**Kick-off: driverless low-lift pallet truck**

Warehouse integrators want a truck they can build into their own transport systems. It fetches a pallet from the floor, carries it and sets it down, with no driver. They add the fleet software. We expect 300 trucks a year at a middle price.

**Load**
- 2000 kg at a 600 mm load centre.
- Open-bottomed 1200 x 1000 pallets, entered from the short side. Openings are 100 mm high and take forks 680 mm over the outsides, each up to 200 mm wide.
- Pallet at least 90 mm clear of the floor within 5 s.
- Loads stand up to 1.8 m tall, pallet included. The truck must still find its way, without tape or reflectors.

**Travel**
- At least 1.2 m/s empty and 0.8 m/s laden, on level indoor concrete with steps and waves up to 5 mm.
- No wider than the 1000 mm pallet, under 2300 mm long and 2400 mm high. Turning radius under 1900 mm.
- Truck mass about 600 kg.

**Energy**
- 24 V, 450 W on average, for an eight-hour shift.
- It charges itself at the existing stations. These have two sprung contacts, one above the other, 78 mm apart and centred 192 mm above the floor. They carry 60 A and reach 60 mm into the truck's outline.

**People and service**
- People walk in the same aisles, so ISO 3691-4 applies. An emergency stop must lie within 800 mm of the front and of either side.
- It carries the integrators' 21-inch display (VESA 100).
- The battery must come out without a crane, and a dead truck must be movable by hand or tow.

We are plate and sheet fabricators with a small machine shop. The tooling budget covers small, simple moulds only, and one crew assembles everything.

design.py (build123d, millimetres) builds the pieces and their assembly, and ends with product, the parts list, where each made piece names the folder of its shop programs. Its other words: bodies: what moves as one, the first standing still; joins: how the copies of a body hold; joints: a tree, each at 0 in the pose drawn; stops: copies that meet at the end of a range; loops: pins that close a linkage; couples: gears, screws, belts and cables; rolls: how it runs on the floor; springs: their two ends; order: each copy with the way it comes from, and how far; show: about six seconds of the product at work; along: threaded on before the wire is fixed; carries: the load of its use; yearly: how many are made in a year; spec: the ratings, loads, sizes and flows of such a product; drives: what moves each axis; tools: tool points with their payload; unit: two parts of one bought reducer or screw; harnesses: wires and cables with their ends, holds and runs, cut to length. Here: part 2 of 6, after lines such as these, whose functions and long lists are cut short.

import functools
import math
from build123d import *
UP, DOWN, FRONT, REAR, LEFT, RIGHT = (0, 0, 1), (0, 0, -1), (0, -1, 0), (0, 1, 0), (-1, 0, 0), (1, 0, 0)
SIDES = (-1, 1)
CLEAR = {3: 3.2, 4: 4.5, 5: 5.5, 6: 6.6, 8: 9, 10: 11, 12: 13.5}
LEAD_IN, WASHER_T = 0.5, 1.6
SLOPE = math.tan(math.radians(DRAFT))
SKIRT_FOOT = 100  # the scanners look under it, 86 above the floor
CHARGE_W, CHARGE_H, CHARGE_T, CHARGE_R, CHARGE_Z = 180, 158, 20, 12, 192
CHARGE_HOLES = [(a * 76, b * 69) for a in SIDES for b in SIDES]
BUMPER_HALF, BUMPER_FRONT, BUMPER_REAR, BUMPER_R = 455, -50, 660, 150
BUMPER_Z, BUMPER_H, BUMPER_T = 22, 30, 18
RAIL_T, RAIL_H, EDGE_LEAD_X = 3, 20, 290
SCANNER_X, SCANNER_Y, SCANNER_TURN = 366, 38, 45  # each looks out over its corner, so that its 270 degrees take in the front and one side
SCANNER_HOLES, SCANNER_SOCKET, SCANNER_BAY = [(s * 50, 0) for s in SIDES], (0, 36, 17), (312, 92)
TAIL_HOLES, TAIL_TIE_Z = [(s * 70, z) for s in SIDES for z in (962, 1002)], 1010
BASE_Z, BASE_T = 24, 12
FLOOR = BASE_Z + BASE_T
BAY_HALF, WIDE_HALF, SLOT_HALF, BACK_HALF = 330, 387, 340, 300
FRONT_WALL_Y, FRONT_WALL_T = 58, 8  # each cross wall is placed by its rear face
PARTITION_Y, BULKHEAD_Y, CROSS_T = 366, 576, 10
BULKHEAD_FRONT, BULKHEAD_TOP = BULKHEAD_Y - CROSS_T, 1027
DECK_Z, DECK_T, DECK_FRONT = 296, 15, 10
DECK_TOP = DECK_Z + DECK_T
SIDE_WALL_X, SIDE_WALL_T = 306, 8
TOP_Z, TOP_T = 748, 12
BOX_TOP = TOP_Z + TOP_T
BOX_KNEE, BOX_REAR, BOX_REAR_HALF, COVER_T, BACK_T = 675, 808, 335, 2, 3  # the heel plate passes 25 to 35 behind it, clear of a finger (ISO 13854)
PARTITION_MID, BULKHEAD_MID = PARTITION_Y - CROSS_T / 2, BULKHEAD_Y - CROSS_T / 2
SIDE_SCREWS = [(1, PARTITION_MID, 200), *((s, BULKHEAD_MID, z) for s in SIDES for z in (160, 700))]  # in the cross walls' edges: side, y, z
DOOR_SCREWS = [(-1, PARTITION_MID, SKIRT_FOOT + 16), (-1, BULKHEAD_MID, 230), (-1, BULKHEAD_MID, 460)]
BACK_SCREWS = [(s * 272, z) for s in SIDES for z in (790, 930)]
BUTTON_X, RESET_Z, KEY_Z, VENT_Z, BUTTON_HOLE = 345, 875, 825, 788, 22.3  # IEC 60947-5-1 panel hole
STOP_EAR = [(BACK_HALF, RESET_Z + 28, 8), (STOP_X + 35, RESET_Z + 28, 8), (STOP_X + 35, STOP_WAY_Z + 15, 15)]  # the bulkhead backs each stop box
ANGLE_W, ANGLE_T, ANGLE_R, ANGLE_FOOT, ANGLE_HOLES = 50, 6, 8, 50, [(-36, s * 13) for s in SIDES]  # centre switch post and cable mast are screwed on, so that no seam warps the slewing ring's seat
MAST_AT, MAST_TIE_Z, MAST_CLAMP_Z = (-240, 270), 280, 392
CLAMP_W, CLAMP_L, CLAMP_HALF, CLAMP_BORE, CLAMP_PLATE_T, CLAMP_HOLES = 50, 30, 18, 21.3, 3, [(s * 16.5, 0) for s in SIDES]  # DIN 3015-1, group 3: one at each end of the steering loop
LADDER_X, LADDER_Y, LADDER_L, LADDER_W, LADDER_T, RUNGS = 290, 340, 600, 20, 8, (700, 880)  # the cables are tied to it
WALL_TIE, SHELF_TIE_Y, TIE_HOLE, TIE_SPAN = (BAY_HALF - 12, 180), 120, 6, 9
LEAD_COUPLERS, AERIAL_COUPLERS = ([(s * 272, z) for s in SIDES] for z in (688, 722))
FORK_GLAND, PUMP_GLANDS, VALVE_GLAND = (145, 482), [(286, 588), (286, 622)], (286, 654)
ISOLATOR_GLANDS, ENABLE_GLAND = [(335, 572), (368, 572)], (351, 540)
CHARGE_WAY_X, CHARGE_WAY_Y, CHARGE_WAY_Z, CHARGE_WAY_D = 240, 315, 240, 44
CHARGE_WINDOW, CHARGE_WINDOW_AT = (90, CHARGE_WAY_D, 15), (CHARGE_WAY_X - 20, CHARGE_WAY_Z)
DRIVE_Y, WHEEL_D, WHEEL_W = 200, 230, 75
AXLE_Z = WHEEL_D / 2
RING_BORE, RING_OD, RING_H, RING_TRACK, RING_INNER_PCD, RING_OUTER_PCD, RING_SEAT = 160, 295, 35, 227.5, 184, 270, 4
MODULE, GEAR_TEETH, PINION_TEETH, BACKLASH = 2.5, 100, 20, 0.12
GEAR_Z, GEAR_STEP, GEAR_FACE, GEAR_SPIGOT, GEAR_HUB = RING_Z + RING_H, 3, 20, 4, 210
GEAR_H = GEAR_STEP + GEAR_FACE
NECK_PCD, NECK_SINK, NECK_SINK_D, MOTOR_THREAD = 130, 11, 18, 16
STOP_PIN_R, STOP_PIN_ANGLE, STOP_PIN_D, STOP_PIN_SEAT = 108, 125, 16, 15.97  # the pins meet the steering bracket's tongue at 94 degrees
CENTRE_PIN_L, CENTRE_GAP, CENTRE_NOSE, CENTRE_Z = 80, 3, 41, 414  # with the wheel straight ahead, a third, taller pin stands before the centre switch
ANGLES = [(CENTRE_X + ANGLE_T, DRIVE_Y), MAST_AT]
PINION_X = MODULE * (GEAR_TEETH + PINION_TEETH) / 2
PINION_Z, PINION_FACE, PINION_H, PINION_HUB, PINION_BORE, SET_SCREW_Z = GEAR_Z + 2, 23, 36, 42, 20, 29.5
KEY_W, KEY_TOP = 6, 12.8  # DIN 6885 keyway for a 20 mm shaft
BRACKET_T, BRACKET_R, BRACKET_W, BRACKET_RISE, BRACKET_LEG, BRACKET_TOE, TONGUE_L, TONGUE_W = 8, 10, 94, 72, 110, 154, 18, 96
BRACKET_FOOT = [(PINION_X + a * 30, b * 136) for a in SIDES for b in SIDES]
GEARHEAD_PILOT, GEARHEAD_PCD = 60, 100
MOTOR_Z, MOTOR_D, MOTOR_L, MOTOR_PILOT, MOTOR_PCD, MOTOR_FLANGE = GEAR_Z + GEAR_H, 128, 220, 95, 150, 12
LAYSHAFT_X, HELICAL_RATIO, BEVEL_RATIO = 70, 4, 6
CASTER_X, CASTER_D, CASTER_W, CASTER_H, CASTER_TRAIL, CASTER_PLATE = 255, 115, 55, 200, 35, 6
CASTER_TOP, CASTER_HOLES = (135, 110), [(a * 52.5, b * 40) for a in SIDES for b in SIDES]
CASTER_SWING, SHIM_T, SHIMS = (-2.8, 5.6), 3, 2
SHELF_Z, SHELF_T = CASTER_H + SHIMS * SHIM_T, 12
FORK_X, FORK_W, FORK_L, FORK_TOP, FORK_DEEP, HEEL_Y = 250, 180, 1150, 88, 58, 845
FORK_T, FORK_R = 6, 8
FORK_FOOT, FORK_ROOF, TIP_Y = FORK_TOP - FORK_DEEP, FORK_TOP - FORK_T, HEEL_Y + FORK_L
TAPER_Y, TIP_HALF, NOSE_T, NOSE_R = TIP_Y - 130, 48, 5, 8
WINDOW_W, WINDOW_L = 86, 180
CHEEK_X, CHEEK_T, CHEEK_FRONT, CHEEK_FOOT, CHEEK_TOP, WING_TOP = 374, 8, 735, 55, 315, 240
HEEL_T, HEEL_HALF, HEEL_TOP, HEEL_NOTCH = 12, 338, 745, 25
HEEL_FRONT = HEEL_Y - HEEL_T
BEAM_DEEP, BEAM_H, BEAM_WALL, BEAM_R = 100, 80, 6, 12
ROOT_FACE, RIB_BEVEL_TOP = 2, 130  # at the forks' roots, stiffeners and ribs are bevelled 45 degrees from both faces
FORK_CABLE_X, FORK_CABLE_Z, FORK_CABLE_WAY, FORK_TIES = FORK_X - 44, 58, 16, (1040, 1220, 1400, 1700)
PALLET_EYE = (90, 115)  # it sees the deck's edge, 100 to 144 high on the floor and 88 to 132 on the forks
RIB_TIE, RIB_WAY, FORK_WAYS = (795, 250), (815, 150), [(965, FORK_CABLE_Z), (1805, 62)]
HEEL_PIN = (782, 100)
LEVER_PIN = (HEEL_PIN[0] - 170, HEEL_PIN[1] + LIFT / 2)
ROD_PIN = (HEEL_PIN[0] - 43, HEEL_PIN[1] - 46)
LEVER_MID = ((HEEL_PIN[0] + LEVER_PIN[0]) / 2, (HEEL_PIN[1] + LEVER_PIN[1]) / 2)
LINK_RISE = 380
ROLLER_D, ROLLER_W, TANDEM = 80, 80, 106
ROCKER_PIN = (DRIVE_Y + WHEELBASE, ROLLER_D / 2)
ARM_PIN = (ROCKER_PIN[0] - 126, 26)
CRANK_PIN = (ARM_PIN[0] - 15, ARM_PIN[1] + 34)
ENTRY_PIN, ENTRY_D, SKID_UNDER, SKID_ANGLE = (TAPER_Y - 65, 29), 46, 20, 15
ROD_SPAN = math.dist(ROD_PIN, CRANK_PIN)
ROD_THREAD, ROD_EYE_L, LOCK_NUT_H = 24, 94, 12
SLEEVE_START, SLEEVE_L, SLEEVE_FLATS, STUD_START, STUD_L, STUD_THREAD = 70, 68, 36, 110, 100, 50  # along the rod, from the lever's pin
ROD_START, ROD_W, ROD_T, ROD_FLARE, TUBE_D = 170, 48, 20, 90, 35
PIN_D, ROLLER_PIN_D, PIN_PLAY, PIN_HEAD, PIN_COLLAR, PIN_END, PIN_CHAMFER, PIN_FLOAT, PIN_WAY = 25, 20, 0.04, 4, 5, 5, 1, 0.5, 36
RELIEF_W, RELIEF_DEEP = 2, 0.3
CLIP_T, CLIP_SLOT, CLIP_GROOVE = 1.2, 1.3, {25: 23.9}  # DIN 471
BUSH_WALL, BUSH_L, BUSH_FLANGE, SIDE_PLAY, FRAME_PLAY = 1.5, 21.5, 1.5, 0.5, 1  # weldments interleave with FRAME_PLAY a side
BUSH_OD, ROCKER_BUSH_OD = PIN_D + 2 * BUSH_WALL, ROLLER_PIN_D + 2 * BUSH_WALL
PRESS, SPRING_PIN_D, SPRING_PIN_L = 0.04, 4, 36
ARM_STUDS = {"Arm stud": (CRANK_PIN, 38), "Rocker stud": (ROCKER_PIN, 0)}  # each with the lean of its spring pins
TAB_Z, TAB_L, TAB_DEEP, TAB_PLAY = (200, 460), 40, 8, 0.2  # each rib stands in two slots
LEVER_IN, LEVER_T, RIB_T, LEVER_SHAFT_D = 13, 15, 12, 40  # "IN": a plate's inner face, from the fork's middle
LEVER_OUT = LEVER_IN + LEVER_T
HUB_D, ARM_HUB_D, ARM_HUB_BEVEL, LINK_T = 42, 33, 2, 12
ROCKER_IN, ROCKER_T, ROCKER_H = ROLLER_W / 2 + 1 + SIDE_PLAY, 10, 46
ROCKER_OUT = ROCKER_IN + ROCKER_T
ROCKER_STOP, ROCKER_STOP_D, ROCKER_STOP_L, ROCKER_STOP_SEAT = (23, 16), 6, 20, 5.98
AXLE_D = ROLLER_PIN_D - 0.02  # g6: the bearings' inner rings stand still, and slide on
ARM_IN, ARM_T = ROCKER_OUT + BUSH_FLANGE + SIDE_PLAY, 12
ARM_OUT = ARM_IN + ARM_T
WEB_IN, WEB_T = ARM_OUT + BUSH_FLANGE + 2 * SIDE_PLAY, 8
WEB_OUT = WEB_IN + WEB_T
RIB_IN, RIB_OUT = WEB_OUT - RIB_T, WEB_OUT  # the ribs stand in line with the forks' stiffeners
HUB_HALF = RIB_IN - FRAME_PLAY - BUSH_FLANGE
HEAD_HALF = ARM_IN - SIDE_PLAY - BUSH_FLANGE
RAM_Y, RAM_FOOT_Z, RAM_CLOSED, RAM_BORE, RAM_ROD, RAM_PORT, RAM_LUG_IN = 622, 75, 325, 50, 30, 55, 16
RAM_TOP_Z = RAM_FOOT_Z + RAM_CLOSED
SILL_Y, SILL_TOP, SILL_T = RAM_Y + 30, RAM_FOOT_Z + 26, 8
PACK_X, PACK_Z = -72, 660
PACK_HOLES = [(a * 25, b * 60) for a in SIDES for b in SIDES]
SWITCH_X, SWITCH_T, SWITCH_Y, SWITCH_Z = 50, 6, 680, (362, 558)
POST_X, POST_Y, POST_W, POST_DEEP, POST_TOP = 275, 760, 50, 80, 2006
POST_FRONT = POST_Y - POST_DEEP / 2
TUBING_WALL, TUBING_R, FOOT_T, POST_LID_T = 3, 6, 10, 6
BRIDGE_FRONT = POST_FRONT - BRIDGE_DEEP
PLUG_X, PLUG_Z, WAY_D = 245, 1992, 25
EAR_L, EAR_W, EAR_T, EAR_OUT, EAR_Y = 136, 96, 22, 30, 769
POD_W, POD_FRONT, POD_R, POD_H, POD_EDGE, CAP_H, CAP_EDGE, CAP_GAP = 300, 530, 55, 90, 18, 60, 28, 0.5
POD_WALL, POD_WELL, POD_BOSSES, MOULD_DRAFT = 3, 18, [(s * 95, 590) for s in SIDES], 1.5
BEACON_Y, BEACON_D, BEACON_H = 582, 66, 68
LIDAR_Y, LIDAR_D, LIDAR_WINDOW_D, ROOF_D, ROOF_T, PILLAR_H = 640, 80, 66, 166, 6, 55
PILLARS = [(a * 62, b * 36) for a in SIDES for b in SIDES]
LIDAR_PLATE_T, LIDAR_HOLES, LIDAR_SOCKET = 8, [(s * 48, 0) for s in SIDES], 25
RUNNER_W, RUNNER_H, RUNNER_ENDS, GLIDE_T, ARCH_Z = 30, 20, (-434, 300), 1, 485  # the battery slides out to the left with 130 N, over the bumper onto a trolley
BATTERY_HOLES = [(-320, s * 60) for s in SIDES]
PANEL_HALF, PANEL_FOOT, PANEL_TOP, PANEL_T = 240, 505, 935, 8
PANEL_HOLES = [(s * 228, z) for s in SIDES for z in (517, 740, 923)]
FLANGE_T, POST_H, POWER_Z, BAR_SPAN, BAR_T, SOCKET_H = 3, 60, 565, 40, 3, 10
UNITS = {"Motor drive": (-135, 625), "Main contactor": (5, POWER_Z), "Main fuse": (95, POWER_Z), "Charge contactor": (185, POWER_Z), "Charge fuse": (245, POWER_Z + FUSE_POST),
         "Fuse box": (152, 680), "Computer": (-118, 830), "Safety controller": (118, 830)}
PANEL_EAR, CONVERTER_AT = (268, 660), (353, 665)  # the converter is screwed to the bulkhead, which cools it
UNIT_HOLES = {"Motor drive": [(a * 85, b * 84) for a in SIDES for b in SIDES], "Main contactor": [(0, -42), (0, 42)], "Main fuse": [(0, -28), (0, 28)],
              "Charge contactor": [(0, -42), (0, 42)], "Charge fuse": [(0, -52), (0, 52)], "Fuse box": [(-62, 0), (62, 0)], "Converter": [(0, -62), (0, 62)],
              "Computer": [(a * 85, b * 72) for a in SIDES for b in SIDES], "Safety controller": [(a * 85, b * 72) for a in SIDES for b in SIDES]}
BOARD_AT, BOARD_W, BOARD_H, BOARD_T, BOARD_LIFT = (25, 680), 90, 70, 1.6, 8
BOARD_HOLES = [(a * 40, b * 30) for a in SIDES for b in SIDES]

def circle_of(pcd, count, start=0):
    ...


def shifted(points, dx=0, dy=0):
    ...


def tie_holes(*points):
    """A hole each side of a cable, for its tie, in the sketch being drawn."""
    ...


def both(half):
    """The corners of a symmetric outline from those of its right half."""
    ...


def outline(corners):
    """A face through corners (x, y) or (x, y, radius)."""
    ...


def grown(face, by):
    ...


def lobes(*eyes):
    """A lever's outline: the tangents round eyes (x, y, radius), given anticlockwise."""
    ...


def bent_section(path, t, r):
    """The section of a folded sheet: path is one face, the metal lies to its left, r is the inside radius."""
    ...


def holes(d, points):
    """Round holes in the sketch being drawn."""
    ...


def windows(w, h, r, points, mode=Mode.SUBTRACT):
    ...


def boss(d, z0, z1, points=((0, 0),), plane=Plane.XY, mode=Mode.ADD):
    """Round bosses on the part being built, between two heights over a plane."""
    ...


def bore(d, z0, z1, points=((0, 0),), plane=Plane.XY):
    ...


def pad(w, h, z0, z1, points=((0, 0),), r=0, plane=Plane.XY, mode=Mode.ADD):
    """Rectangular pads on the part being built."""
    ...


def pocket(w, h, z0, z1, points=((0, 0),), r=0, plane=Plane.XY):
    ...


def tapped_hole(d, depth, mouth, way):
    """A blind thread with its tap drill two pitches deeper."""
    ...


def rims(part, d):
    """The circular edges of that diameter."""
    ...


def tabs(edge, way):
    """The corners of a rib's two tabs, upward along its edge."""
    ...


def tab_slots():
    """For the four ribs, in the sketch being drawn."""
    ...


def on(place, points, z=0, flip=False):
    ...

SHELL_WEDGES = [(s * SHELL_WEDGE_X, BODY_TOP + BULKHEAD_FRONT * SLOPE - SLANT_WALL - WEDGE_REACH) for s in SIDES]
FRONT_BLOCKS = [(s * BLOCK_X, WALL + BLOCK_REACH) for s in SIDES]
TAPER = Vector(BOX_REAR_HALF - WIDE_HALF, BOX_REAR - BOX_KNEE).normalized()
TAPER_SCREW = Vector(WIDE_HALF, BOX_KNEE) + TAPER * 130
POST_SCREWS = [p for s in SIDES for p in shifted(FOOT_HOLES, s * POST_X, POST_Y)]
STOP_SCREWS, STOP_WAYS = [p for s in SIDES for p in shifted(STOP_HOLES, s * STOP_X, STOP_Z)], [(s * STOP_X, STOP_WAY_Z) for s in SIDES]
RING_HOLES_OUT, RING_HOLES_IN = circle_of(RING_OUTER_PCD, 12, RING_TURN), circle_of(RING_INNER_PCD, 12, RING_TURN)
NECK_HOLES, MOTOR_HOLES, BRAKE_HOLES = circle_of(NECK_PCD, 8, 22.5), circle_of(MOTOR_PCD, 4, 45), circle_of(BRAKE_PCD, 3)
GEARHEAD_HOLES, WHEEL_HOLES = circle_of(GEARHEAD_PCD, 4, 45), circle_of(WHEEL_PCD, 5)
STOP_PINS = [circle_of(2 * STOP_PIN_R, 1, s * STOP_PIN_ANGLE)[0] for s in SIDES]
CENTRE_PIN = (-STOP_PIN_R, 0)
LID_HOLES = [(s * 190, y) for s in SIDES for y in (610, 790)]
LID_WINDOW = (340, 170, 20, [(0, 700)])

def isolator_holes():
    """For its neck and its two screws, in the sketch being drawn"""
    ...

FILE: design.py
def drafted(d, z0, z1, points=((0, 0),), draft=0.6, mode=Mode.ADD):
    """Moulded bosses or holes, d across at z0 and widening toward z1."""
    wider = abs(z1 - z0) * math.tan(math.radians(draft))
    add([Solid.make_cone(d / 2, d / 2 + wider, abs(z1 - z0), Plane((x, y, z0), z_dir=(0, 0, z1 - z0))) for x, y in points], mode=mode)


def ear_form(inset=0):
    with BuildPart() as form:
        with BuildSketch():
            with Locations((EAR_OUT, 0)):
                SlotOverall(EAR_L - 2 * inset, EAR_W - 2 * inset)
        extrude(amount=EAR_T - inset, taper=MOULD_DRAFT)
        fillet(form.edges().group_by(Axis.Z)[-1], 8 - inset)
    return form.part


def make_ear():
    with BuildPart() as ear:
        add(ear_form())
        add(ear_form(POD_WALL), mode=Mode.SUBTRACT)
        drafted(17, 0, EAR_T - 1)
        drafted(13, EAR_T, 0, mode=Mode.SUBTRACT)
    return ear.part


def make_lidar_plate():
    with BuildPart() as plate:
        with BuildSketch():
            add(outline(both([(112, 572, 15), (112, POST_FRONT - 16, 25)])))
            holes(6, shifted(PILLARS, 0, LIDAR_Y))
            holes(5, shifted(LIDAR_HOLES, 0, LIDAR_Y))
            holes(6, POD_BOSSES)
            holes(WAY_D, [(0, LIDAR_Y + LIDAR_SOCKET)])
        extrude(amount=LIDAR_PLATE_T)
    return plate.part


def pod_form(height, edge, inset=0, start=0):
    """The pod's plan from the bridge's top, up or down, with its far edge rounded."""
    with BuildPart() as form:
        with BuildSketch(Plane.XY.offset(start)):
            add(outline(both([(POD_W / 2 - inset, POD_FRONT + inset, POD_R - inset), (POD_W / 2 - inset, POST_FRONT - inset, POD_R - inset)])))
        extrude(amount=abs(height) - inset - start, taper=MOULD_DRAFT)
        fillet(form.edges().group_by(Axis.Z)[-1], edge - inset)
        if height < 0:
            mirror(about=Plane.XY, mode=Mode.REPLACE)
    return form.part


def pod_outside():
    """With the wells of its two screws; its open back lies against the bridge."""
    with BuildPart() as form:
        add(pod_form(-POD_H, POD_EDGE))
        split(bisect_by=Plane((0, BRIDGE_FRONT - 0.3, 0), z_dir=(0, -1, SLOPE)))  # leans for the mould's shut-off
        drafted(POD_WELL, -POD_WALL, -POD_H, POD_BOSSES, 1, Mode.SUBTRACT)
    return form.part


def make_pod():
    with BuildPart() as hollow:
        add(pod_form(-POD_H, POD_EDGE, POD_WALL))
        drafted(POD_WELL + 2 * POD_WALL, 0, -POD_H, POD_BOSSES, 1, Mode.SUBTRACT)
    with BuildPart() as pod:
        add(pod_outside())
        add(hollow.part, mode=Mode.SUBTRACT)
        drafted(BUTTON_HOLE, -POD_H, POD_WALL - POD_H, [(0, BEACON_Y)], 1, Mode.SUBTRACT)
        drafted(CLEAR[6], 0, -POD_WALL, POD_BOSSES, 1, Mode.SUBTRACT)
    return pod.part


def make_pod_cap():
    with BuildPart() as cap:
        add(pod_form(CAP_H, CAP_EDGE, start=CAP_GAP))
        add(pod_form(CAP_H, CAP_EDGE, POD_WALL, CAP_GAP), mode=Mode.SUBTRACT)
        drafted(15, LIDAR_PLATE_T, CAP_H - 1, shifted(PILLARS, 0, LIDAR_Y))
        drafted(10.4, CAP_H, LIDAR_PLATE_T, shifted(PILLARS, 0, LIDAR_Y), mode=Mode.SUBTRACT)
        drafted(LIDAR_D + 2, CAP_H, CAP_H - POD_WALL, [(0, LIDAR_Y)], 1, Mode.SUBTRACT)
    return cap.part


def make_lidar_roof():
    with BuildPart() as roof:
        boss(ROOF_D, 0, ROOF_T)
        bore(CLEAR[6], 0, ROOF_T, PILLARS)
    return roof.part


# ---------------------------------------------------------------- chassis: one MAG-welded frame

def bumper_plan(inset):
    return outline(both([(BUMPER_HALF - inset, BUMPER_FRONT + inset, BUMPER_R - inset), (BUMPER_HALF - inset, BUMPER_REAR)]))


SCANNERS = [Pos(s * SCANNER_X, SCANNER_Y, FLOOR) * Rot(0, 0, s * SCANNER_TURN) for s in SIDES]
SCANNER_SCREWS = [(p.position.X, p.position.Y) for scanner in SCANNERS for p in on(scanner, SCANNER_HOLES)]


def make_base_plate():
    with BuildPart() as plate:
        with BuildSketch():
            add(bumper_plan(BUMPER_T + RAIL_T))
            holes(270, [(0, DRIVE_Y)])
            holes(226, [(s * CASTER_X, DRIVE_Y) for s in SIDES])
            holes(5, SCANNER_SCREWS)
        extrude(amount=BASE_T)
    return plate.part


def make_bumper_rail():
    with BuildPart() as rail:
        with BuildSketch():
            add(bumper_plan(BUMPER_T))
            add(bumper_plan(BUMPER_T + RAIL_T), mode=Mode.SUBTRACT)
        extrude(amount=RAIL_H)
    return rail.part


def make_front_wall():
    with BuildPart() as wall:
        with BuildSketch():
            add(outline(both([(SCANNER_BAY[0], FLOOR), (*SCANNER_BAY, 8), (BAY_HALF, SCANNER_BAY[1], 3), (BAY_HALF, DECK_Z)])))
            holes(5, shifted(CHARGE_HOLES, 0, CHARGE_Z))
            holes(TIE_HOLE, both([WALL_TIE]))
            windows(*CHARGE_WINDOW, [CHARGE_WINDOW_AT])
        extrude(amount=FRONT_WALL_T)
    return wall.part


SCAN_NOTCH = [(SLOT_HALF, FLOOR), (SLOT_HALF, SKIRT_FOOT + 5, 8), (WIDE_HALF, SKIRT_FOOT + 5, 3)]  # leaves the scanners their view along the sides
EDGE_THREAD = 12


def edge_threads(wall):
    """Mouth and way of each thread in the edges of the cross wall at that y."""
    return [((s * WIDE_HALF, z, CROSS_T / 2), (-s, 0, 0)) for s, y, z in SIDE_SCREWS + DOOR_SCREWS if y == wall]


def make_partition():
    with BuildPart() as wall:
        with BuildSketch():
            add(outline(both([*SCAN_NOTCH, (WIDE_HALF, DECK_Z - 60, 10), (BAY_HALF, DECK_Z)])))
        extrude(amount=CROSS_T)
        for thread in edge_threads(PARTITION_MID):
            tapped_hole(5, EDGE_THREAD, *thread)
    return wall.part


def make_bulkhead():
    with BuildPart() as wall:
        with BuildSketch():
            add(outline(both([*SCAN_NOTCH, (WIDE_HALF, BOX_TOP), (BACK_HALF, BOX_TOP, 8), *STOP_EAR, (BACK_HALF, BULKHEAD_TOP, 15)])))
            holes(8, TAIL_HOLES + PANEL_HOLES + shifted(PACK_HOLES, PACK_X, PACK_Z))
            holes(5, BACK_SCREWS + STOP_SCREWS + shifted(UNIT_HOLES["Converter"], *CONVERTER_AT))
            holes(CLEAR[6] + 1, SHELL_WEDGES)
            holes(14, STOP_WAYS)
            holes(12, [VALVE_GLAND, ENABLE_GLAND])
            holes(16, LEAD_COUPLERS + AERIAL_COUPLERS)
            holes(20, [FORK_GLAND, *PUMP_GLANDS, *ISOLATOR_GLANDS])
            windows(30, 12, 5, [(0, TAIL_TIE_Z)])  # room for the tie behind the screen's tail
            tab_slots()
        extrude(amount=CROSS_T)
        for thread in edge_threads(BULKHEAD_MID):
            tapped_hole(5, EDGE_THREAD, *thread)
    return wall.part


DECK_BORE, DECK_PILOT = 244, RING_OD + 0.1


def make_deck():
    with BuildPart() as deck:
        with BuildSketch():
            add(outline(both([(BAY_HALF, DECK_FRONT, 50), (BAY_HALF, PARTITION_Y)])))
            holes(DECK_BORE, [(0, DRIVE_Y)])
            holes(10, shifted(RING_HOLES_OUT, 0, DRIVE_Y))
            holes(8, shifted(BRACKET_FOOT, 0, DRIVE_Y) + [p for foot in ANGLES for p in shifted(ANGLE_HOLES, *foot)])
            holes(CLEAR[8], FRONT_BLOCKS)
            holes(CHARGE_WAY_D, [(CHARGE_WAY_X, CHARGE_WAY_Y)])
        extrude(amount=DECK_T)
        bore(DECK_PILOT, DECK_T - RING_SEAT, DECK_T, [(0, DRIVE_Y)])  # pilot of the slewing ring
    return deck.part


def make_caster_shelf():
    with BuildPart() as shelf:
        with BuildSketch():
            add(outline(both([(72, FRONT_WALL_Y), (72, PARTITION_Y - CROSS_T)])))
            holes(10, shifted(CASTER_HOLES, 0, DRIVE_Y))
            tie_holes((0, SHELF_TIE_Y))
        extrude(amount=SHELF_T)
    return shelf.part


def make_caster_shim():
    with BuildPart() as shim:
        pad(*CASTER_TOP, 0, SHIM_T, r=12)
        bore(CLEAR[10], 0, SHIM_T, CASTER_HOLES)
    return shim.part


def make_side_wall():
    with BuildPart() as wall:
        with BuildSketch():
            add(outline([(PARTITION_Y, FLOOR), (BULKHEAD_FRONT, FLOOR), (BULKHEAD_FRONT, TOP_Z), (BULKHEAD_FRONT - 25, TOP_Z, 10), (PARTITION_Y, DECK_Z)]))
        extrude(amount=SIDE_WALL_T)
    return wall.part


def make_battery_arch():
    with BuildPart() as arch:
        with BuildSketch():
            add(outline([(PARTITION_Y - 125, DECK_TOP), (PARTITION_Y, DECK_TOP), (PARTITION_Y, ARCH_Z, 20), (BULKHEAD_FRONT, ARCH_Z), (BULKHEAD_FRONT, TOP_Z),
                         (BULKHEAD_FRONT - 25, TOP_Z, 10), (PARTITION_Y - 65, ARCH_Z + 55, 40)]))
        extrude(amount=SIDE_WALL_T)
    return arch.part


def make_battery_runner():
    with BuildPart() as runner:
        pad(RUNNER_W, RUNNER_H, *RUNNER_ENDS, plane=Plane.YZ)
        bore(10, -RUNNER_H, RUNNER_H, [(BATTERY_HOLES[0][0], 0)])
    return runner.part


def make_top_bracket():
    with BuildPart() as bracket:
        with BuildSketch():
            add(outline([(BULKHEAD_Y, 585), (BULKHEAD_Y + 20, 585, 8), (BOX_REAR - 15, TOP_Z - 20, 8), (BOX_REAR - 15, TOP_Z), (BULKHEAD_Y, TOP_Z)]))
        extrude(amount=SIDE_WALL_T)
    return bracket.part


TAPER_HOLES = [((s * TAPER_SCREW.X, TAPER_SCREW.Y), (s * TAPER.Y, -TAPER.X, 0)) for s in SIDES]


def make_top_plate():
    with BuildPart() as plate:
        with BuildSketch():
            add(outline(both([(WIDE_HALF, BULKHEAD_Y), (WIDE_HALF, BOX_KNEE, 20), (BOX_REAR_HALF, BOX_REAR, 3)])))
            windows(*LID_WINDOW)
            windows(36, 64, 10, [(s * POST_X, POST_Y) for s in SIDES])
            holes(10, POST_SCREWS)
            holes(5, LID_HOLES)
            isolator_holes()
        extrude(amount=TOP_T)
        for mouth, out in TAPER_HOLES:
            tapped_hole(5, EDGE_THREAD, (*mouth, TOP_T / 2), -Vector(out))
    return plate.part


def raised(pin):
    """The upper link's pin above a pin of the lever."""
    return (pin[0], pin[1] + LINK_RISE)


def make_pivot_rib():
    top = raised(LEVER_PIN)[1] + 32
    with BuildPart() as rib:
        with BuildSketch():
            add(outline([(BULKHEAD_Y, FLOOR), (SILL_Y, FLOOR), (SILL_Y, top, 30), (BULKHEAD_Y, top), *tabs(BULKHEAD_Y, -1)[::-1]]))
            holes(PIN_D, [LEVER_PIN, raised(LEVER_PIN)])
            holes(PIN_WAY, [(RAM_Y, RAM_FOOT_Z)])  # lets the reamer and the pin through to the ram's feet
        extrude(amount=RIB_T)
    return rib.part


def make_ram_foot():
    with BuildPart() as foot:
        with BuildSketch():
            add(outline([(BULKHEAD_Y, FLOOR), (SILL_Y, FLOOR), (SILL_Y, SILL_TOP, 10), (BULKHEAD_Y, SILL_TOP)]))
            holes(PIN_D, [(RAM_Y, RAM_FOOT_Z)])
        extrude(amount=RIB_T)
    return foot.part


def make_ram_sill():  # takes the ram's thrust across to the pivot ribs
    with BuildPart() as sill:
        with BuildSketch():
            add(outline(both([(FORK_X - RIB_IN - 4, FLOOR), (FORK_X - RIB_IN - 4, SILL_TOP, 6)])))
        extrude(amount=SILL_T)
    return sill.part


def make_switch_plate():
    low, high = SWITCH_Z[0] - 25, SWITCH_Z[1] + 25
    with BuildPart() as plate:
        with BuildSketch():
            add(outline([(BULKHEAD_Y, low), (SWITCH_Y + 22, low, 15), (SWITCH_Y + 22, high, 15), (BULKHEAD_Y, high)]))
            holes(18, [(SWITCH_Y, z) for z in SWITCH_Z])
            holes(56, [(RAM_Y, RAM_TOP_Z)])  # for the circlip pliers
        extrude(amount=SWITCH_T)
    return plate.part


def deck_angle(height):
    """An upright with its foot bent toward -x."""
    with BuildPart() as angle:
        with BuildSketch(Plane.XZ):
            add(bent_section([(-ANGLE_FOOT, 0), (0, 0), (0, height)], ANGLE_T, ANGLE_R))
        extrude(amount=ANGLE_W / 2, both=True)
        fillet(angle.edges().filter_by(Axis.X).group_by(Axis.Z)[-1] + angle.edges().filter_by(Axis.Z).group_by(Axis.X)[0], 5)
        bore(CLEAR[8], 0, ANGLE_T, ANGLE_HOLES)
    return angle.part


def make_centre_switch_post():  # the play of its screws sets straight ahead
    with BuildPart() as post:
        add(deck_angle(CENTRE_Z - DECK_TOP + 22))
        bore(18, -ANGLE_T, 0, [(0, CENTRE_Z - DECK_TOP)], Plane.YZ)
    return post.part


def make_cable_mast():  # the fixed end of the steering loop
    with BuildPart() as mast:
        add(deck_angle(MAST_CLAMP_Z + CLAMP_L / 2 + 3))
        bore(6, -ANGLE_T, 0, shifted(CLAMP_HOLES, 0, MAST_CLAMP_Z), Plane.YZ)
        bore(TIE_HOLE + 2, -ANGLE_T, 0, both([(TIE_SPAN + 3, MAST_TIE_Z)]), Plane.YZ)
    return mast.part


def make_cable_bar():
    with BuildPart() as bar:
        pad(LADDER_W, LADDER_T, 0, LADDER_L)
    return bar.part


# ---------------------------------------------------------------- fork frame: one MAG-welded frame

NOSE_ANGLE = math.atan2(FORK_W / 2 - TIP_HALF, TIP_Y - TAPER_Y)
NOSE_PATH = both([(FORK_W / 2, TAPER_Y + NOSE_T * math.sin(NOSE_ANGLE) + 0.02), (TIP_HALF, TIP_Y)])  # flush with the fork's sides, so that no pallet block catches


def make_fork():
    with BuildPart() as fork:
        with BuildSketch(Plane.XZ.offset(-TAPER_Y)):
            add(bent_section(both([(FORK_W / 2, FORK_FOOT), (FORK_W / 2, FORK_TOP)]), FORK_T, FORK_R))
        extrude(amount=TAPER_Y - HEEL_Y)
        with BuildSketch(Plane.XY.offset(FORK_ROOF)):
            add(outline(both([(NOSE_PATH[0][0], TAPER_Y), NOSE_PATH[0], (*NOSE_PATH[1], NOSE_R + NOSE_T)])))
            with Locations(*both([(FORK_W / 2, TAPER_Y)])):
                Rectangle(2 * (FORK_T + FORK_R), 2 * FORK_T, mode=Mode.SUBTRACT)  # bend reliefs, welded shut with the nose
        extrude(amount=FORK_T)
        pocket(WINDOW_W, WINDOW_L, FORK_ROOF, FORK_TOP, [(0, ROCKER_PIN[0])], r=8)
        bore(PIN_WAY, -FORK_W, FORK_W, [ARM_PIN, ENTRY_PIN], Plane.YZ)  # lets the pins in
    return fork.part


TIP_EYE_Z = (FORK_FOOT + FORK_ROOF) / 2


def make_fork_nose():
    with BuildPart() as nose:
        with BuildSketch(Plane.XY.offset(FORK_FOOT)):
            add(bent_section(NOSE_PATH, NOSE_T, NOSE_R))
        extrude(amount=FORK_ROOF - FORK_FOOT)
        bore(18, -TIP_Y, NOSE_T - TIP_Y, [(0, TIP_EYE_Z)], Plane.XZ)  # M18 x 1 for the tip sensor
    return nose.part


WEB_END = TAPER_Y + 24


def skid(y, z):
    """The lug under a pin; it rides up over a pallet's bottom board either way."""
    flat, foot = 6, z - SKID_UNDER
    ramp = flat + (FORK_FOOT - foot) / math.tan(math.radians(SKID_ANGLE))
    return [(y - ramp, FORK_FOOT, 20), (y - flat, foot, 20), (y + flat, foot, 20), (y + ramp, FORK_FOOT, 20)]


def make_fork_stiffener():  # its seam to the roof is left out for 30 each way over the arm's pin, where the arm swings
    with BuildPart() as web:
        with BuildSketch():
            add(outline([(HEEL_Y, FORK_FOOT), *skid(*ARM_PIN), *skid(*ENTRY_PIN), (WEB_END, FORK_FOOT), (WEB_END, FORK_ROOF), (HEEL_Y, FORK_ROOF)]))
            holes(PIN_D, [ARM_PIN, ENTRY_PIN])
            holes(8.5, [(y, FORK_CABLE_Z + s * 8.5) for y in FORK_TIES for s in SIDES])  # for cable ties
            windows(60, 14, 6, FORK_WAYS)
        extrude(amount=WEB_T)
        root = web.edges().filter_by(Axis.Y).group_by(Axis.X)[0]
        chamfer(root, (WEB_T - ROOT_FACE) / 2)  # welded right through before the fork goes on, the lower toes ground
    return web.part


def make_heel_plate():
    wing = CHEEK_X + CHEEK_T
    with BuildPart() as plate:
        with BuildSketch():
            add(outline(both([*shifted(both([(-HEEL_NOTCH, FORK_FOOT), (-HEEL_NOTCH, FORK_ROOF, 12)]), FORK_X), (wing - 30, FORK_FOOT),
                              (wing, CHEEK_FOOT), (wing, WING_TOP), (HEEL_HALF, CHEEK_TOP, 40), (HEEL_HALF, HEEL_TOP, 40)])))
            holes(FORK_CABLE_WAY, [(s * FORK_CABLE_X, FORK_CABLE_Z) for s in SIDES])
            holes(18, [PALLET_EYE])
            tab_slots()
        extrude(amount=HEEL_T)
    return plate.part


def make_heel_cheek():
    with BuildPart() as cheek:
        with BuildSketch():
            add(outline([(CHEEK_FRONT, CHEEK_FOOT, 8), (HEEL_FRONT, CHEEK_FOOT), (HEEL_FRONT, WING_TOP + 30, 70), (CHEEK_FRONT + 30, CHEEK_TOP, 30), (CHEEK_FRONT, CHEEK_TOP, 8)]))
            holes(PIN_WAY, [HEEL_PIN])  # lets the reamer and the pin through to the ribs
        extrude(amount=CHEEK_T)
    return cheek.part


def make_heel_rib():  # its lower corner is cut back, so that the push rod's pin can be drawn
    front, waist, top = HEEL_FRONT - BEAM_DEEP - 8, HEEL_PIN[0] - 30, raised(HEEL_PIN)[1] + 35
    with BuildPart() as rib:
        with BuildSketch():
            add(outline([(waist + 22, FORK_FOOT, 20), (HEEL_FRONT, FORK_FOOT), *tabs(HEEL_FRONT, 1), (HEEL_FRONT, top), (front, top, 45), (front, 330, 40), (waist, 260, 40), (waist, 82, 30)]))
            holes(PIN_D, [HEEL_PIN, raised(HEEL_PIN)])
            holes(FORK_CABLE_WAY, [RIB_WAY])
            tie_holes(RIB_TIE)
        extrude(amount=RIB_T)
        with BuildSketch(Plane.XZ.offset(-RIB_BEVEL_TOP)):  # welded right through here, the lower toes ground
            with Locations((HEEL_FRONT, 0), (HEEL_FRONT, RIB_T)):
                RegularPolygon((RIB_T - ROOT_FACE) / 2, 4)
        extrude(amount=RIB_BEVEL_TOP - FORK_FOOT, mode=Mode.SUBTRACT)
    return rib.part


BEAM_HALF, VENT_D = FORK_X - RIB_OUT, 6


def make_heel_beam():
    with BuildPart() as beam:
        with BuildSketch(Plane.YZ):
            RectangleRounded(BEAM_DEEP, BEAM_H, BEAM_R)
            RectangleRounded(BEAM_DEEP - 2 * BEAM_WALL, BEAM_H - 2 * BEAM_WALL, BEAM_R - BEAM_WALL, mode=Mode.SUBTRACT)
        extrude(amount=BEAM_HALF, both=True)
        bore(VENT_D, -BEAM_H / 2, 0)
    return beam.part


def make_ram_lug():  # saddles the heel beam
    front, high = HEEL_FRONT - BEAM_DEEP, BEAM_H / 2 + 0.2
    half = [(RAM_Y - 28, 20, 24), (front - 8, 60, 30), (HEEL_FRONT, 60), (HEEL_FRONT, high), (front, high, BEAM_R - 2)]
    with BuildPart() as lug:
        with BuildSketch():
            add(outline(shifted(half + [(p[0], -p[1], *p[2:]) for p in reversed(half)], 0, RAM_TOP_Z)))
            holes(PIN_D, [(RAM_Y, RAM_TOP_Z)])
        extrude(amount=RIB_T)
    return lug.part


# ---------------------------------------------------------------- lift linkage

def make_lever_plate():  # welded in a jig that holds the four hubs on two mandrels, against stops
    with BuildPart() as plate:
        with BuildSketch():
            add(lobes((*LEVER_PIN, 30), (*ROD_PIN, 28), (*HEEL_PIN, 30), (*LEVER_MID, 40)))
            holes(HUB_D + 0.3, [LEVER_PIN, HEEL_PIN])
            holes(PIN_D, [ROD_PIN])
            holes(LEVER_SHAFT_D + 0.4, [LEVER_MID])
        extrude(amount=LEVER_T)
    return plate.part


LEVER_SHAFT_HALF = FORK_X + LEVER_OUT + 8


def make_lever_shaft():
    with BuildPart() as shaft:
        boss(LEVER_SHAFT_D, -LEVER_SHAFT_HALF, LEVER_SHAFT_HALF)
    return shaft.part


def make_upper_link():
    with BuildPart() as link:
        with BuildSketch():
            add(lobes((*LEVER_PIN, 33), (*HEEL_PIN, 33)))
            holes(HUB_D + 0.3, [LEVER_PIN, HEEL_PIN])
        extrude(amount=LINK_T)
    return link.part


def hub(d, half):
    """A tube with a bush in each end."""
    with BuildPart() as tube:
        boss(d, -half, half)
        bore(BUSH_OD, -half, half)
        chamfer(tube.edges().filter_by(GeomType.CIRCLE), LEAD_IN)
    return tube.part


def make_link_hub():
    return hub(HUB_D, HUB_HALF)


HEAD_FLAT = 16.5
ROD_END = ROD_SPAN - HEAD_FLAT
STUD_RELIEF_W, STUD_RELIEF_D, THREAD_CHAMFER = 5, 21, 1.5


def make_push_rod():  # drawn along z from the lever's pin; its slot takes the stud, its wide end the head
    slot = (ROD_THREAD + TAB_PLAY) / 2
    with BuildPart() as rod:
        with BuildSketch(Plane.XZ):
            add(outline(both([(slot, STUD_START + STUD_L), (slot, ROD_START), (ROD_W / 2, ROD_START, 4), (ROD_W / 2, ROD_END - 110, 100), (ROD_FLARE / 2, ROD_END - 15, 20), (ROD_FLARE / 2, ROD_END)])))
        extrude(amount=ROD_T / 2, both=True)
    return rod.part


def make_rod_stud():  # M24 x 2, left-handed
    with BuildPart() as stud:
        boss(ROD_THREAD, 0, STUD_L)
        chamfer(stud.edges().sort_by(Axis.Z)[0], THREAD_CHAMFER)
        neck(STUD_RELIEF_D, STUD_THREAD, STUD_THREAD + STUD_RELIEF_W)
    return stud.part


def make_rod_sleeve():  # a turnbuckle, set from below, the truck on stands and the forks propped at half lift: one flat is 2.1 mm of fork height
    with BuildPart() as sleeve:
        hexagon(SLEEVE_FLATS, 0, SLEEVE_L)
        bore(ROD_THREAD, 0, SLEEVE_L)
    return sleeve.part


def make_rod_head():  # the rod butts on its flat
    with BuildPart() as head:
        add(hub(TUBE_D, HEAD_HALF))
        split(bisect_by=Plane.YZ.offset(-HEAD_FLAT))
    return head.part


def make_arm_hub():  # welded right through and all round to a pair of roller arms; the beads are dressed to a 2 mm leg where the rod's head swings
    with BuildPart() as tube:
        boss(ARM_HUB_D, -ARM_IN, ARM_IN)
        chamfer(tube.edges().filter_by(GeomType.CIRCLE), ARM_HUB_BEVEL)
        bore(BUSH_OD, -ARM_IN, ARM_IN)
    return tube.part


CRANK_EYE = (CRANK_PIN[0] + 3, CRANK_PIN[1] - 8, 26)  # set toward the pivot, so that it swings under the fork's roof
ARM_EYES = [(ARM_PIN[0] - 4, ARM_PIN[1], 20), (*ROCKER_PIN, 22), CRANK_EYE]


def make_roller_arm():
    with BuildPart() as arm:
        with BuildSketch():
            add(lobes(*ARM_EYES))
            holes(BUSH_OD, [ARM_PIN])
            holes(PIN_D, [CRANK_PIN])
            holes(ROLLER_PIN_D, [ROCKER_PIN])
        extrude(amount=ARM_T)
        for pin, lean in ARM_STUDS.values():
            bore(SPRING_PIN_D, -SPRING_PIN_L, SPRING_PIN_L, plane=Plane((*pin, ARM_T / 2), z_dir=Vector(REAR).rotate(Axis.Z, -lean)))
    return arm.part


ROLLER_PINS = [(ROCKER_PIN[0] + s * TANDEM / 2, ROCKER_PIN[1]) for s in SIDES]
ROCKER_STOPS = [(ROCKER_PIN[0] + ROCKER_STOP[0], ROCKER_PIN[1] + s * ROCKER_STOP[1]) for s in SIDES]  # they keep the tandem from turning over


def rocker_limit(side):
    """The angle at which a stop pin meets the arm's lower or upper edge."""
    (y0, z0, r0), (y1, z1, r1) = ARM_EYES[1], ARM_EYES[1 + side]
    edge = math.pi - side * math.atan2(z1 - z0, y0 - y1) - math.acos((r0 - r1) / math.hypot(y1 - y0, z1 - z0))
    return side * round(math.degrees(edge + math.acos((r0 + ROCKER_STOP_D / 2) / math.hypot(*ROCKER_STOP)) - math.atan2(*ROCKER_STOP[::-1])) - 0.1, 1)

def make_rocker():
    with BuildPart() as rocker:
        with BuildSketch():
            with Locations(ROCKER_PIN):
                SlotCenterToCenter(TANDEM, ROCKER_H)
            holes(ROCKER_BUSH_OD, [ROCKER_PIN])
            holes(ROLLER_PIN_D, ROLLER_PINS)
            holes(ROCKER_STOP_SEAT, ROCKER_STOPS)
        extrude(amount=ROCKER_T)
        bore(SPRING_PIN_D, -ROLLER_D, 0, [(y, ROCKER_T / 2) for y, _ in ROLLER_PINS], Plane.XZ)
    return rocker.part


def neck(d, z0, z1):
    bore(2 * d, z0, z1)
    boss(d, z0, z1)


def headed_pin(d, grip):
    """From under its head along z; a circlip keeps it in."""
    groove = grip + PIN_FLOAT
    with BuildPart() as pin:
        boss(d + PIN_COLLAR, -PIN_HEAD, 0)
        boss(d - PIN_PLAY, 0, grip + PIN_END)
        chamfer(pin.edges().group_by(Axis.Z)[-1], PIN_CHAMFER)
        neck(CLIP_GROOVE[d], groove, groove + CLIP_SLOT)
        neck(d - 2 * RELIEF_DEEP, 0, RELIEF_W)  # run-out for the grinding wheel
    return pin.part


RAM_LUG_OUT = RAM_LUG_IN + RIB_T


def make_fork_pin():
    return headed_pin(PIN_D, 2 * WEB_OUT)


def make_ram_pin():
    return headed_pin(PIN_D, 2 * RAM_LUG_OUT)


def cross_pinned(d, half, plate):
    """A plain pin through two plates, with a spring pin in each."""
    with BuildPart() as pin:
        boss(d, -half, half)
        chamfer(rims(pin, d), PIN_CHAMFER)
        bore(SPRING_PIN_D, -d, d, [(0, s * (half - plate / 2)) for s in SIDES], Plane.XZ)
    return pin.part


def make_arm_stud():
    return cross_pinned(PIN_D - PIN_PLAY, ARM_OUT, ARM_T)


def make_rocker_stud():
    return cross_pinned(ROLLER_PIN_D - PIN_PLAY, ARM_OUT, ARM_T)


def make_roller_axle():  # with the forks raised, its spring pins are driven out and it slides from the rocker
    return cross_pinned(AXLE_D, ROCKER_OUT, ROCKER_T)


ENTRY_HALF, ENTRY_BORE = WEB_IN - 1, PIN_D + 0.25


def make_entry_roller():
    with BuildPart() as roller:
        boss(ENTRY_D, -ENTRY_HALF, ENTRY_HALF)
        bore(ENTRY_BORE, -ENTRY_HALF, ENTRY_HALF)
        chamfer(roller.edges().filter_by(GeomType.CIRCLE), LEAD_IN)
    return roller.part


# ---------------------------------------------------------------- steering

def gear_outline(teeth):
    """Involute teeth of 20 degrees, the first on +x."""
    pitch = MODULE * teeth / 2
    base, root, tip = pitch * math.cos(math.radians(20)), pitch - 1.25 * MODULE, pitch + MODULE

    def point(r, tooth, side):
        involute = lambda radius: math.tan(a := math.acos(min(base / radius, 1))) - a
        turn = 2 * math.pi * tooth / teeth + side * ((math.pi * MODULE / 2 - BACKLASH) / (2 * pitch) + involute(pitch) - involute(r))
        return (r * math.cos(turn), r * math.sin(turn))

    edges = []
    for k in range(teeth):
        for side in SIDES:
            edges.append(Edge.make_three_point_arc(*(point(r, k, side) for r in (max(base, root), pitch, tip))))
            if base > root:
                edges.append(Edge.make_line(point(root, k, side), point(base, k, side)))
        edges += [Edge.make_line(point(tip, k, -1), point(tip, k, 1)), Edge.make_line(point(root, k, 1), point(root, k + 1, -1))]
    return Face(Wire(edges))


def make_ring_gear():
    with BuildPart() as gear:
        boss(MODULE * (GEAR_TEETH + 4), GEAR_STEP, GEAR_H)
        boss(GEAR_HUB, 0, GEAR_STEP)  # bears on the slewing ring's inner ring only
        boss(RING_BORE - PIN_PLAY, -GEAR_SPIGOT, 0)
        bore(MOTOR_PILOT, -GEAR_SPIGOT, GEAR_H)
        chamfer(rims(gear, MOTOR_PILOT) + rims(gear, RING_BORE - PIN_PLAY).sort_by(Axis.Z)[:1], LEAD_IN)
        bore(CLEAR[10], -GEAR_SPIGOT, GEAR_H, RING_HOLES_IN + NECK_HOLES)
        bore(NECK_SINK_D, GEAR_H - NECK_SINK, GEAR_H, NECK_HOLES)
        for x, y in MOTOR_HOLES:
            tapped_hole(8, MOTOR_THREAD, (x, y, GEAR_H), DOWN)
        bore(STOP_PIN_SEAT, 0, GEAR_H, [*STOP_PINS, CENTRE_PIN])
        with BuildSketch():
            add(gear_outline(GEAR_TEETH))
        extrude(amount=2 * GEAR_H, both=True, mode=Mode.INTERSECT)
    return gear.part


def make_steering_pinion():
    with BuildPart() as pinion:
        with BuildSketch():
            add(gear_outline(PINION_TEETH))
        extrude(amount=PINION_FACE)
        boss(PINION_HUB, PINION_FACE, PINION_H)
        bore(PINION_BORE, 0, PINION_H)
        chamfer(rims(pinion, PINION_BORE), LEAD_IN)
        pocket(KEY_TOP, KEY_W, 0, PINION_H, [(KEY_TOP / 2, 0)])
        bore(5, 0, PINION_HUB, [(0, SET_SCREW_Z)], Plane.YZ)
    return pinion.part


def make_steering_bracket():
    with BuildPart() as bracket:
        with BuildSketch(Plane.YZ.offset(PINION_X)):
            add(bent_section(both([(-BRACKET_TOE, 0), (-BRACKET_LEG, 0), (-BRACKET_LEG, BRACKET_RISE)]), BRACKET_T, BRACKET_R))
        extrude(amount=BRACKET_W / 2, both=True)
        pad(2 * TONGUE_L, TONGUE_W, BRACKET_RISE, BRACKET_RISE + BRACKET_T, [(PINION_X - BRACKET_W / 2, 0)], r=3)
        bore(CLEAR[8], 0, BRACKET_T, BRACKET_FOOT)  # their play sets the backlash
        bore(GEARHEAD_PILOT + 0.4, BRACKET_RISE, BRACKET_RISE + BRACKET_T, [(PINION_X, 0)])
        bore(6, BRACKET_RISE, BRACKET_RISE + BRACKET_T, shifted(GEARHEAD_HOLES, PINION_X))
    return bracket.part


# ---------------------------------------------------------------- made electric pieces

UNIT_SCREWS = [p for name, where in UNITS.items() for p in shifted(UNIT_HOLES[name], *where)]
STAY_HOLES, STAY_W, STAY_T, STAY_CLAMP_Z = [(0, 0), (0, 25)], 24, 6, 228


def make_electrical_panel():
    with BuildPart() as panel:
        with BuildSketch():
            add(outline([(-PANEL_HALF, PANEL_TOP, 8), (-PANEL_HALF, PANEL_FOOT, 8), (PANEL_EAR[0], PANEL_FOOT, 8), (*PANEL_EAR, 8), (PANEL_HALF, PANEL_EAR[1], 8), (PANEL_HALF, PANEL_TOP, 8)]))
            holes(CLEAR[8], PANEL_HOLES)
            holes(5, UNIT_SCREWS)
            holes(3, shifted(BOARD_HOLES, *BOARD_AT))
        extrude(amount=PANEL_T)
    return panel.part


def make_bus_bar():
    with BuildPart() as bar:
        pad(BAR_SPAN + 20, 22, 0, BAR_T, r=4)
        bore(CLEAR[8], 0, BAR_T, [(s * BAR_SPAN / 2, 0) for s in SIDES])
    return bar.part


def make_cable_stay():  # on the traction motor: the moving end of its cable loop
    low, high = (STAY_CLAMP_Z + s * (CLAMP_L / 2 + 3) for s in SIDES)
    with BuildPart() as stay:
        with BuildSketch():
            add(outline(both([(STAY_W / 2, -12, 6), (STAY_W / 2, low - 40, 20), (CLAMP_W / 2, low, 10), (CLAMP_W / 2, high, 5)])))
            holes(CLEAR[5], STAY_HOLES)
            holes(6, shifted(CLAMP_HOLES, 0, STAY_CLAMP_Z))
        extrude(amount=STAY_T)
    return stay.part


def make_lamp_board():
    with BuildPart() as board:
        pad(BOARD_W, BOARD_H, 0, BOARD_T)
        bore(CLEAR[3], 0, BOARD_T, BOARD_HOLES)
    return board.part


# ---------------------------------------------------------------- standard parts

CAP_HEAD = {3: (5.5, 2.5), 4: (7, 3), 5: (8.5, 4), 6: (10, 5), 8: (13, 6), 10: (16, 8), 12: (18, 10)}  # head and key
BUTTON_HEAD = {4: (7.6, 2.2, 2.5), 5: (9.5, 2.75, 3), 6: (10.5, 3.3, 4)}  # head, its height and key


def hexagon(flats, z0, z1, mode=Mode.ADD):
    with BuildSketch(Plane.XY.offset(z0)) as flat:
        RegularPolygon(flats / 2, 6, major_radius=False)
    extrude(flat.sketch, amount=z1 - z0, mode=mode)


def make_cap_screw(d, length):
    head, key = CAP_HEAD[d]
    with BuildPart() as screw:
        boss(d, -length, 0)
        boss(head, 0, d)
        chamfer([screw.edges().sort_by(Axis.Z)[k] for k in (0, -1)], min(0.6, d / 10))
        hexagon(key, 0.45 * d, d, Mode.SUBTRACT)
    return screw.part


def make_button_screw(d, length):
    head, high, key = BUTTON_HEAD[d]
    with BuildPart() as screw:
        boss(d, -length, 0)
        boss(head, 0, high)
        fillet(screw.edges().sort_by(Axis.Z)[-1], 0.85 * high)
        hexagon(key, 0.4 * high, high, Mode.SUBTRACT)
    return screw.part


def make_spring_pin():  # drawn as fitted, its slit shut
    with BuildPart() as pin:
        boss(SPRING_PIN_D, -SPRING_PIN_L / 2, SPRING_PIN_L / 2)
        chamfer(rims(pin, SPRING_PIN_D), 0.4)
        bore(SPRING_PIN_D - 1.6, -SPRING_PIN_L / 2, SPRING_PIN_L / 2)
    return pin.part


def make_set_screw(d, length):
    with BuildPart() as screw:
        boss(d, -length, 0)
        hexagon(d / 2, -length / 2, 0, Mode.SUBTRACT)
    return screw.part


def make_nut(d, flats, high):
    with BuildPart() as nut:
        hexagon(flats, 0, high)
        bore(d, 0, high)
    return nut.part


def make_sleeve(inner, outer, z0, z1):
    with BuildPart() as sleeve:
        boss(outer, z0, z1)
        bore(inner, z0, z1)
    return sleeve.part


def make_dowel(d, length):
    with BuildPart() as dowel:
        boss(d, 0, length)
        chamfer(rims(dowel, d), LEAD_IN)
    return dowel.part


def make_bush(d=PIN_D, length=BUSH_L):
    with BuildPart() as bush:
        boss(d + 2 * BUSH_WALL, BUSH_FLANGE - length, 0)
        chamfer(bush.edges().sort_by(Axis.Z)[0], LEAD_IN)
        boss(d + 10, 0, BUSH_FLANGE)
        bore(d + 0.02, -length, BUSH_FLANGE)
    return bush.part


def make_circlip(d):
    inner = CLIP_GROOVE[d] / 2
    with BuildPart() as clip:
        with BuildSketch():
            with Locations((0, 0.5)):
                Circle(inner + 2.1)
            windows(11.6, 5, 1, [(0, -inner - 1)], Mode.ADD)
            holes(2 * inner, [(0, 0)])
            Rectangle(3.6, 2 * inner, align=(Align.CENTER, Align.MAX), mode=Mode.SUBTRACT)
            holes(2, [(s * 3.8, -inner - 1.5) for s in SIDES])
        extrude(amount=CLIP_T)
    return clip.part


def make_parallel_key():
    with BuildPart() as key:
        with BuildSketch():
            SlotOverall(32, KEY_W)
        extrude(amount=KEY_W)
    return key.part


def make_hole_plug():
    with BuildPart() as plug:
        boss(WAY_D + 5, 0, 2)
        chamfer(plug.edges().sort_by(Axis.Z)[-1], 1)
        boss(WAY_D - 0.1, -TUBING_WALL - 1, 0)
        with Locations((0, 0, -TUBING_WALL - 0.2)):
            Cone(WAY_D / 2 - 0.4, WAY_D / 2 + 0.35, 5, align=(Align.CENTER, Align.CENTER, Align.MAX))
        bore(WAY_D - 2, -10, 0)
        for slot in ((2 * WAY_D, 6), (6, 2 * WAY_D)):
            pocket(*slot, -10, 0)
    return plug.part


def make_door_knob():
    with BuildPart() as knob:
        boss(46, 0, 5)
        fillet(knob.edges().sort_by(Axis.Z)[-1], 3)
        pocket(24, 3, 2.5, 5)
        boss(6, -14, 0)
    return knob.part


def make_grommet(hole, deep):
    with BuildPart() as grommet:
        extrude(hole, amount=-deep)
        extrude(grown(hole, 3), amount=2)
        extrude(grown(hole, -1.5), amount=deep, both=True, mode=Mode.SUBTRACT)
    return grommet.part


def make_cable_grommet():  # grips one sensor cable
    with BuildPart() as grommet:
        boss(FORK_CABLE_WAY, -RIB_T, 0)
        boss(FORK_CABLE_WAY + 6, 0, 2)
        bore(4.5, -RIB_T, 2)
    return grommet.part


def make_loop_clamp():  # one half, drawn shut on the bundle
    with BuildPart() as half:
        pad(CLAMP_W, CLAMP_L, 0, CLAMP_HALF, r=2)
        bore(CLAMP_BORE, -CLAMP_L, CLAMP_L, plane=Plane.XZ)
        chamfer(rims(half, CLAMP_BORE), 1.5)
        bore(CLEAR[6], 0, CLAMP_HALF, CLAMP_HOLES)
    return half.part


def make_clamp_plate():
    with BuildPart() as plate:
        pad(CLAMP_W, CLAMP_L, 0, CLAMP_PLATE_T, r=2)
        bore(CLEAR[6], 0, CLAMP_PLATE_T, CLAMP_HOLES)
    return plate.part


def make_gland(d, way):
    with BuildPart() as gland:
        boss(d + 2, 0, 22)
        fillet(gland.edges().sort_by(Axis.Z)[-1], 3)
        hexagon(d + 4, 0, 5)
        hexagon(d + 4, 9, 16)
        boss(d, -CROSS_T, 0)
        bore(way, -CROSS_T, 22)
    return gland.part


def make_coupler(socket):
    with BuildPart() as coupler:
        hexagon(20, 0, 4)
        boss(16, -CROSS_T, 0)
        boss(socket, -CROSS_T - SOCKET_H, SOCKET_H)
    return coupler.part


# ---------------------------------------------------------------- bought drive parts

def race(outer):
    # One ring of the crossed roller bearing; its rollers are drawn as a ridge on the inner ring
    side = 1 if outer else -1
    track, rim, middle = RING_TRACK / 2 + side * 0.25, (RING_OD if outer else RING_BORE) / 2, RING_H / 2
    with BuildSketch(Plane.XZ) as section:
        add(outline([(track, 0), (rim, 0), (rim, RING_H), (track, RING_H), (track, middle + 10), (track + 10, middle), (track, middle - 10)]))
        chamfer(section.vertices().filter_by(lambda v: abs(v.X - rim) < 0.01), 1.75)
    revolve(section.sketch, axis=Axis.Z)


RING_SINK = 10.8


def make_slewing_ring_outer():
    with BuildPart() as ring:
        race(True)
        bore(CLEAR[10], 0, RING_H, circle_of(RING_OUTER_PCD, 12))
        bore(17.5, RING_H - RING_SINK, RING_H, circle_of(RING_OUTER_PCD, 12))
    return ring.part


def make_slewing_ring_inner():
    with BuildPart() as ring:
        race(False)
        bore(10, 0, RING_H, circle_of(RING_INNER_PCD, 12))
    return ring.part


AXLE, LAYSHAFT, NECK_TOP, HELICAL_Z, SHAFT_D = [(0, AXLE_Z)], [(LAYSHAFT_X, 0)], GEAR_Z - GEAR_SPIGOT, 252, 22
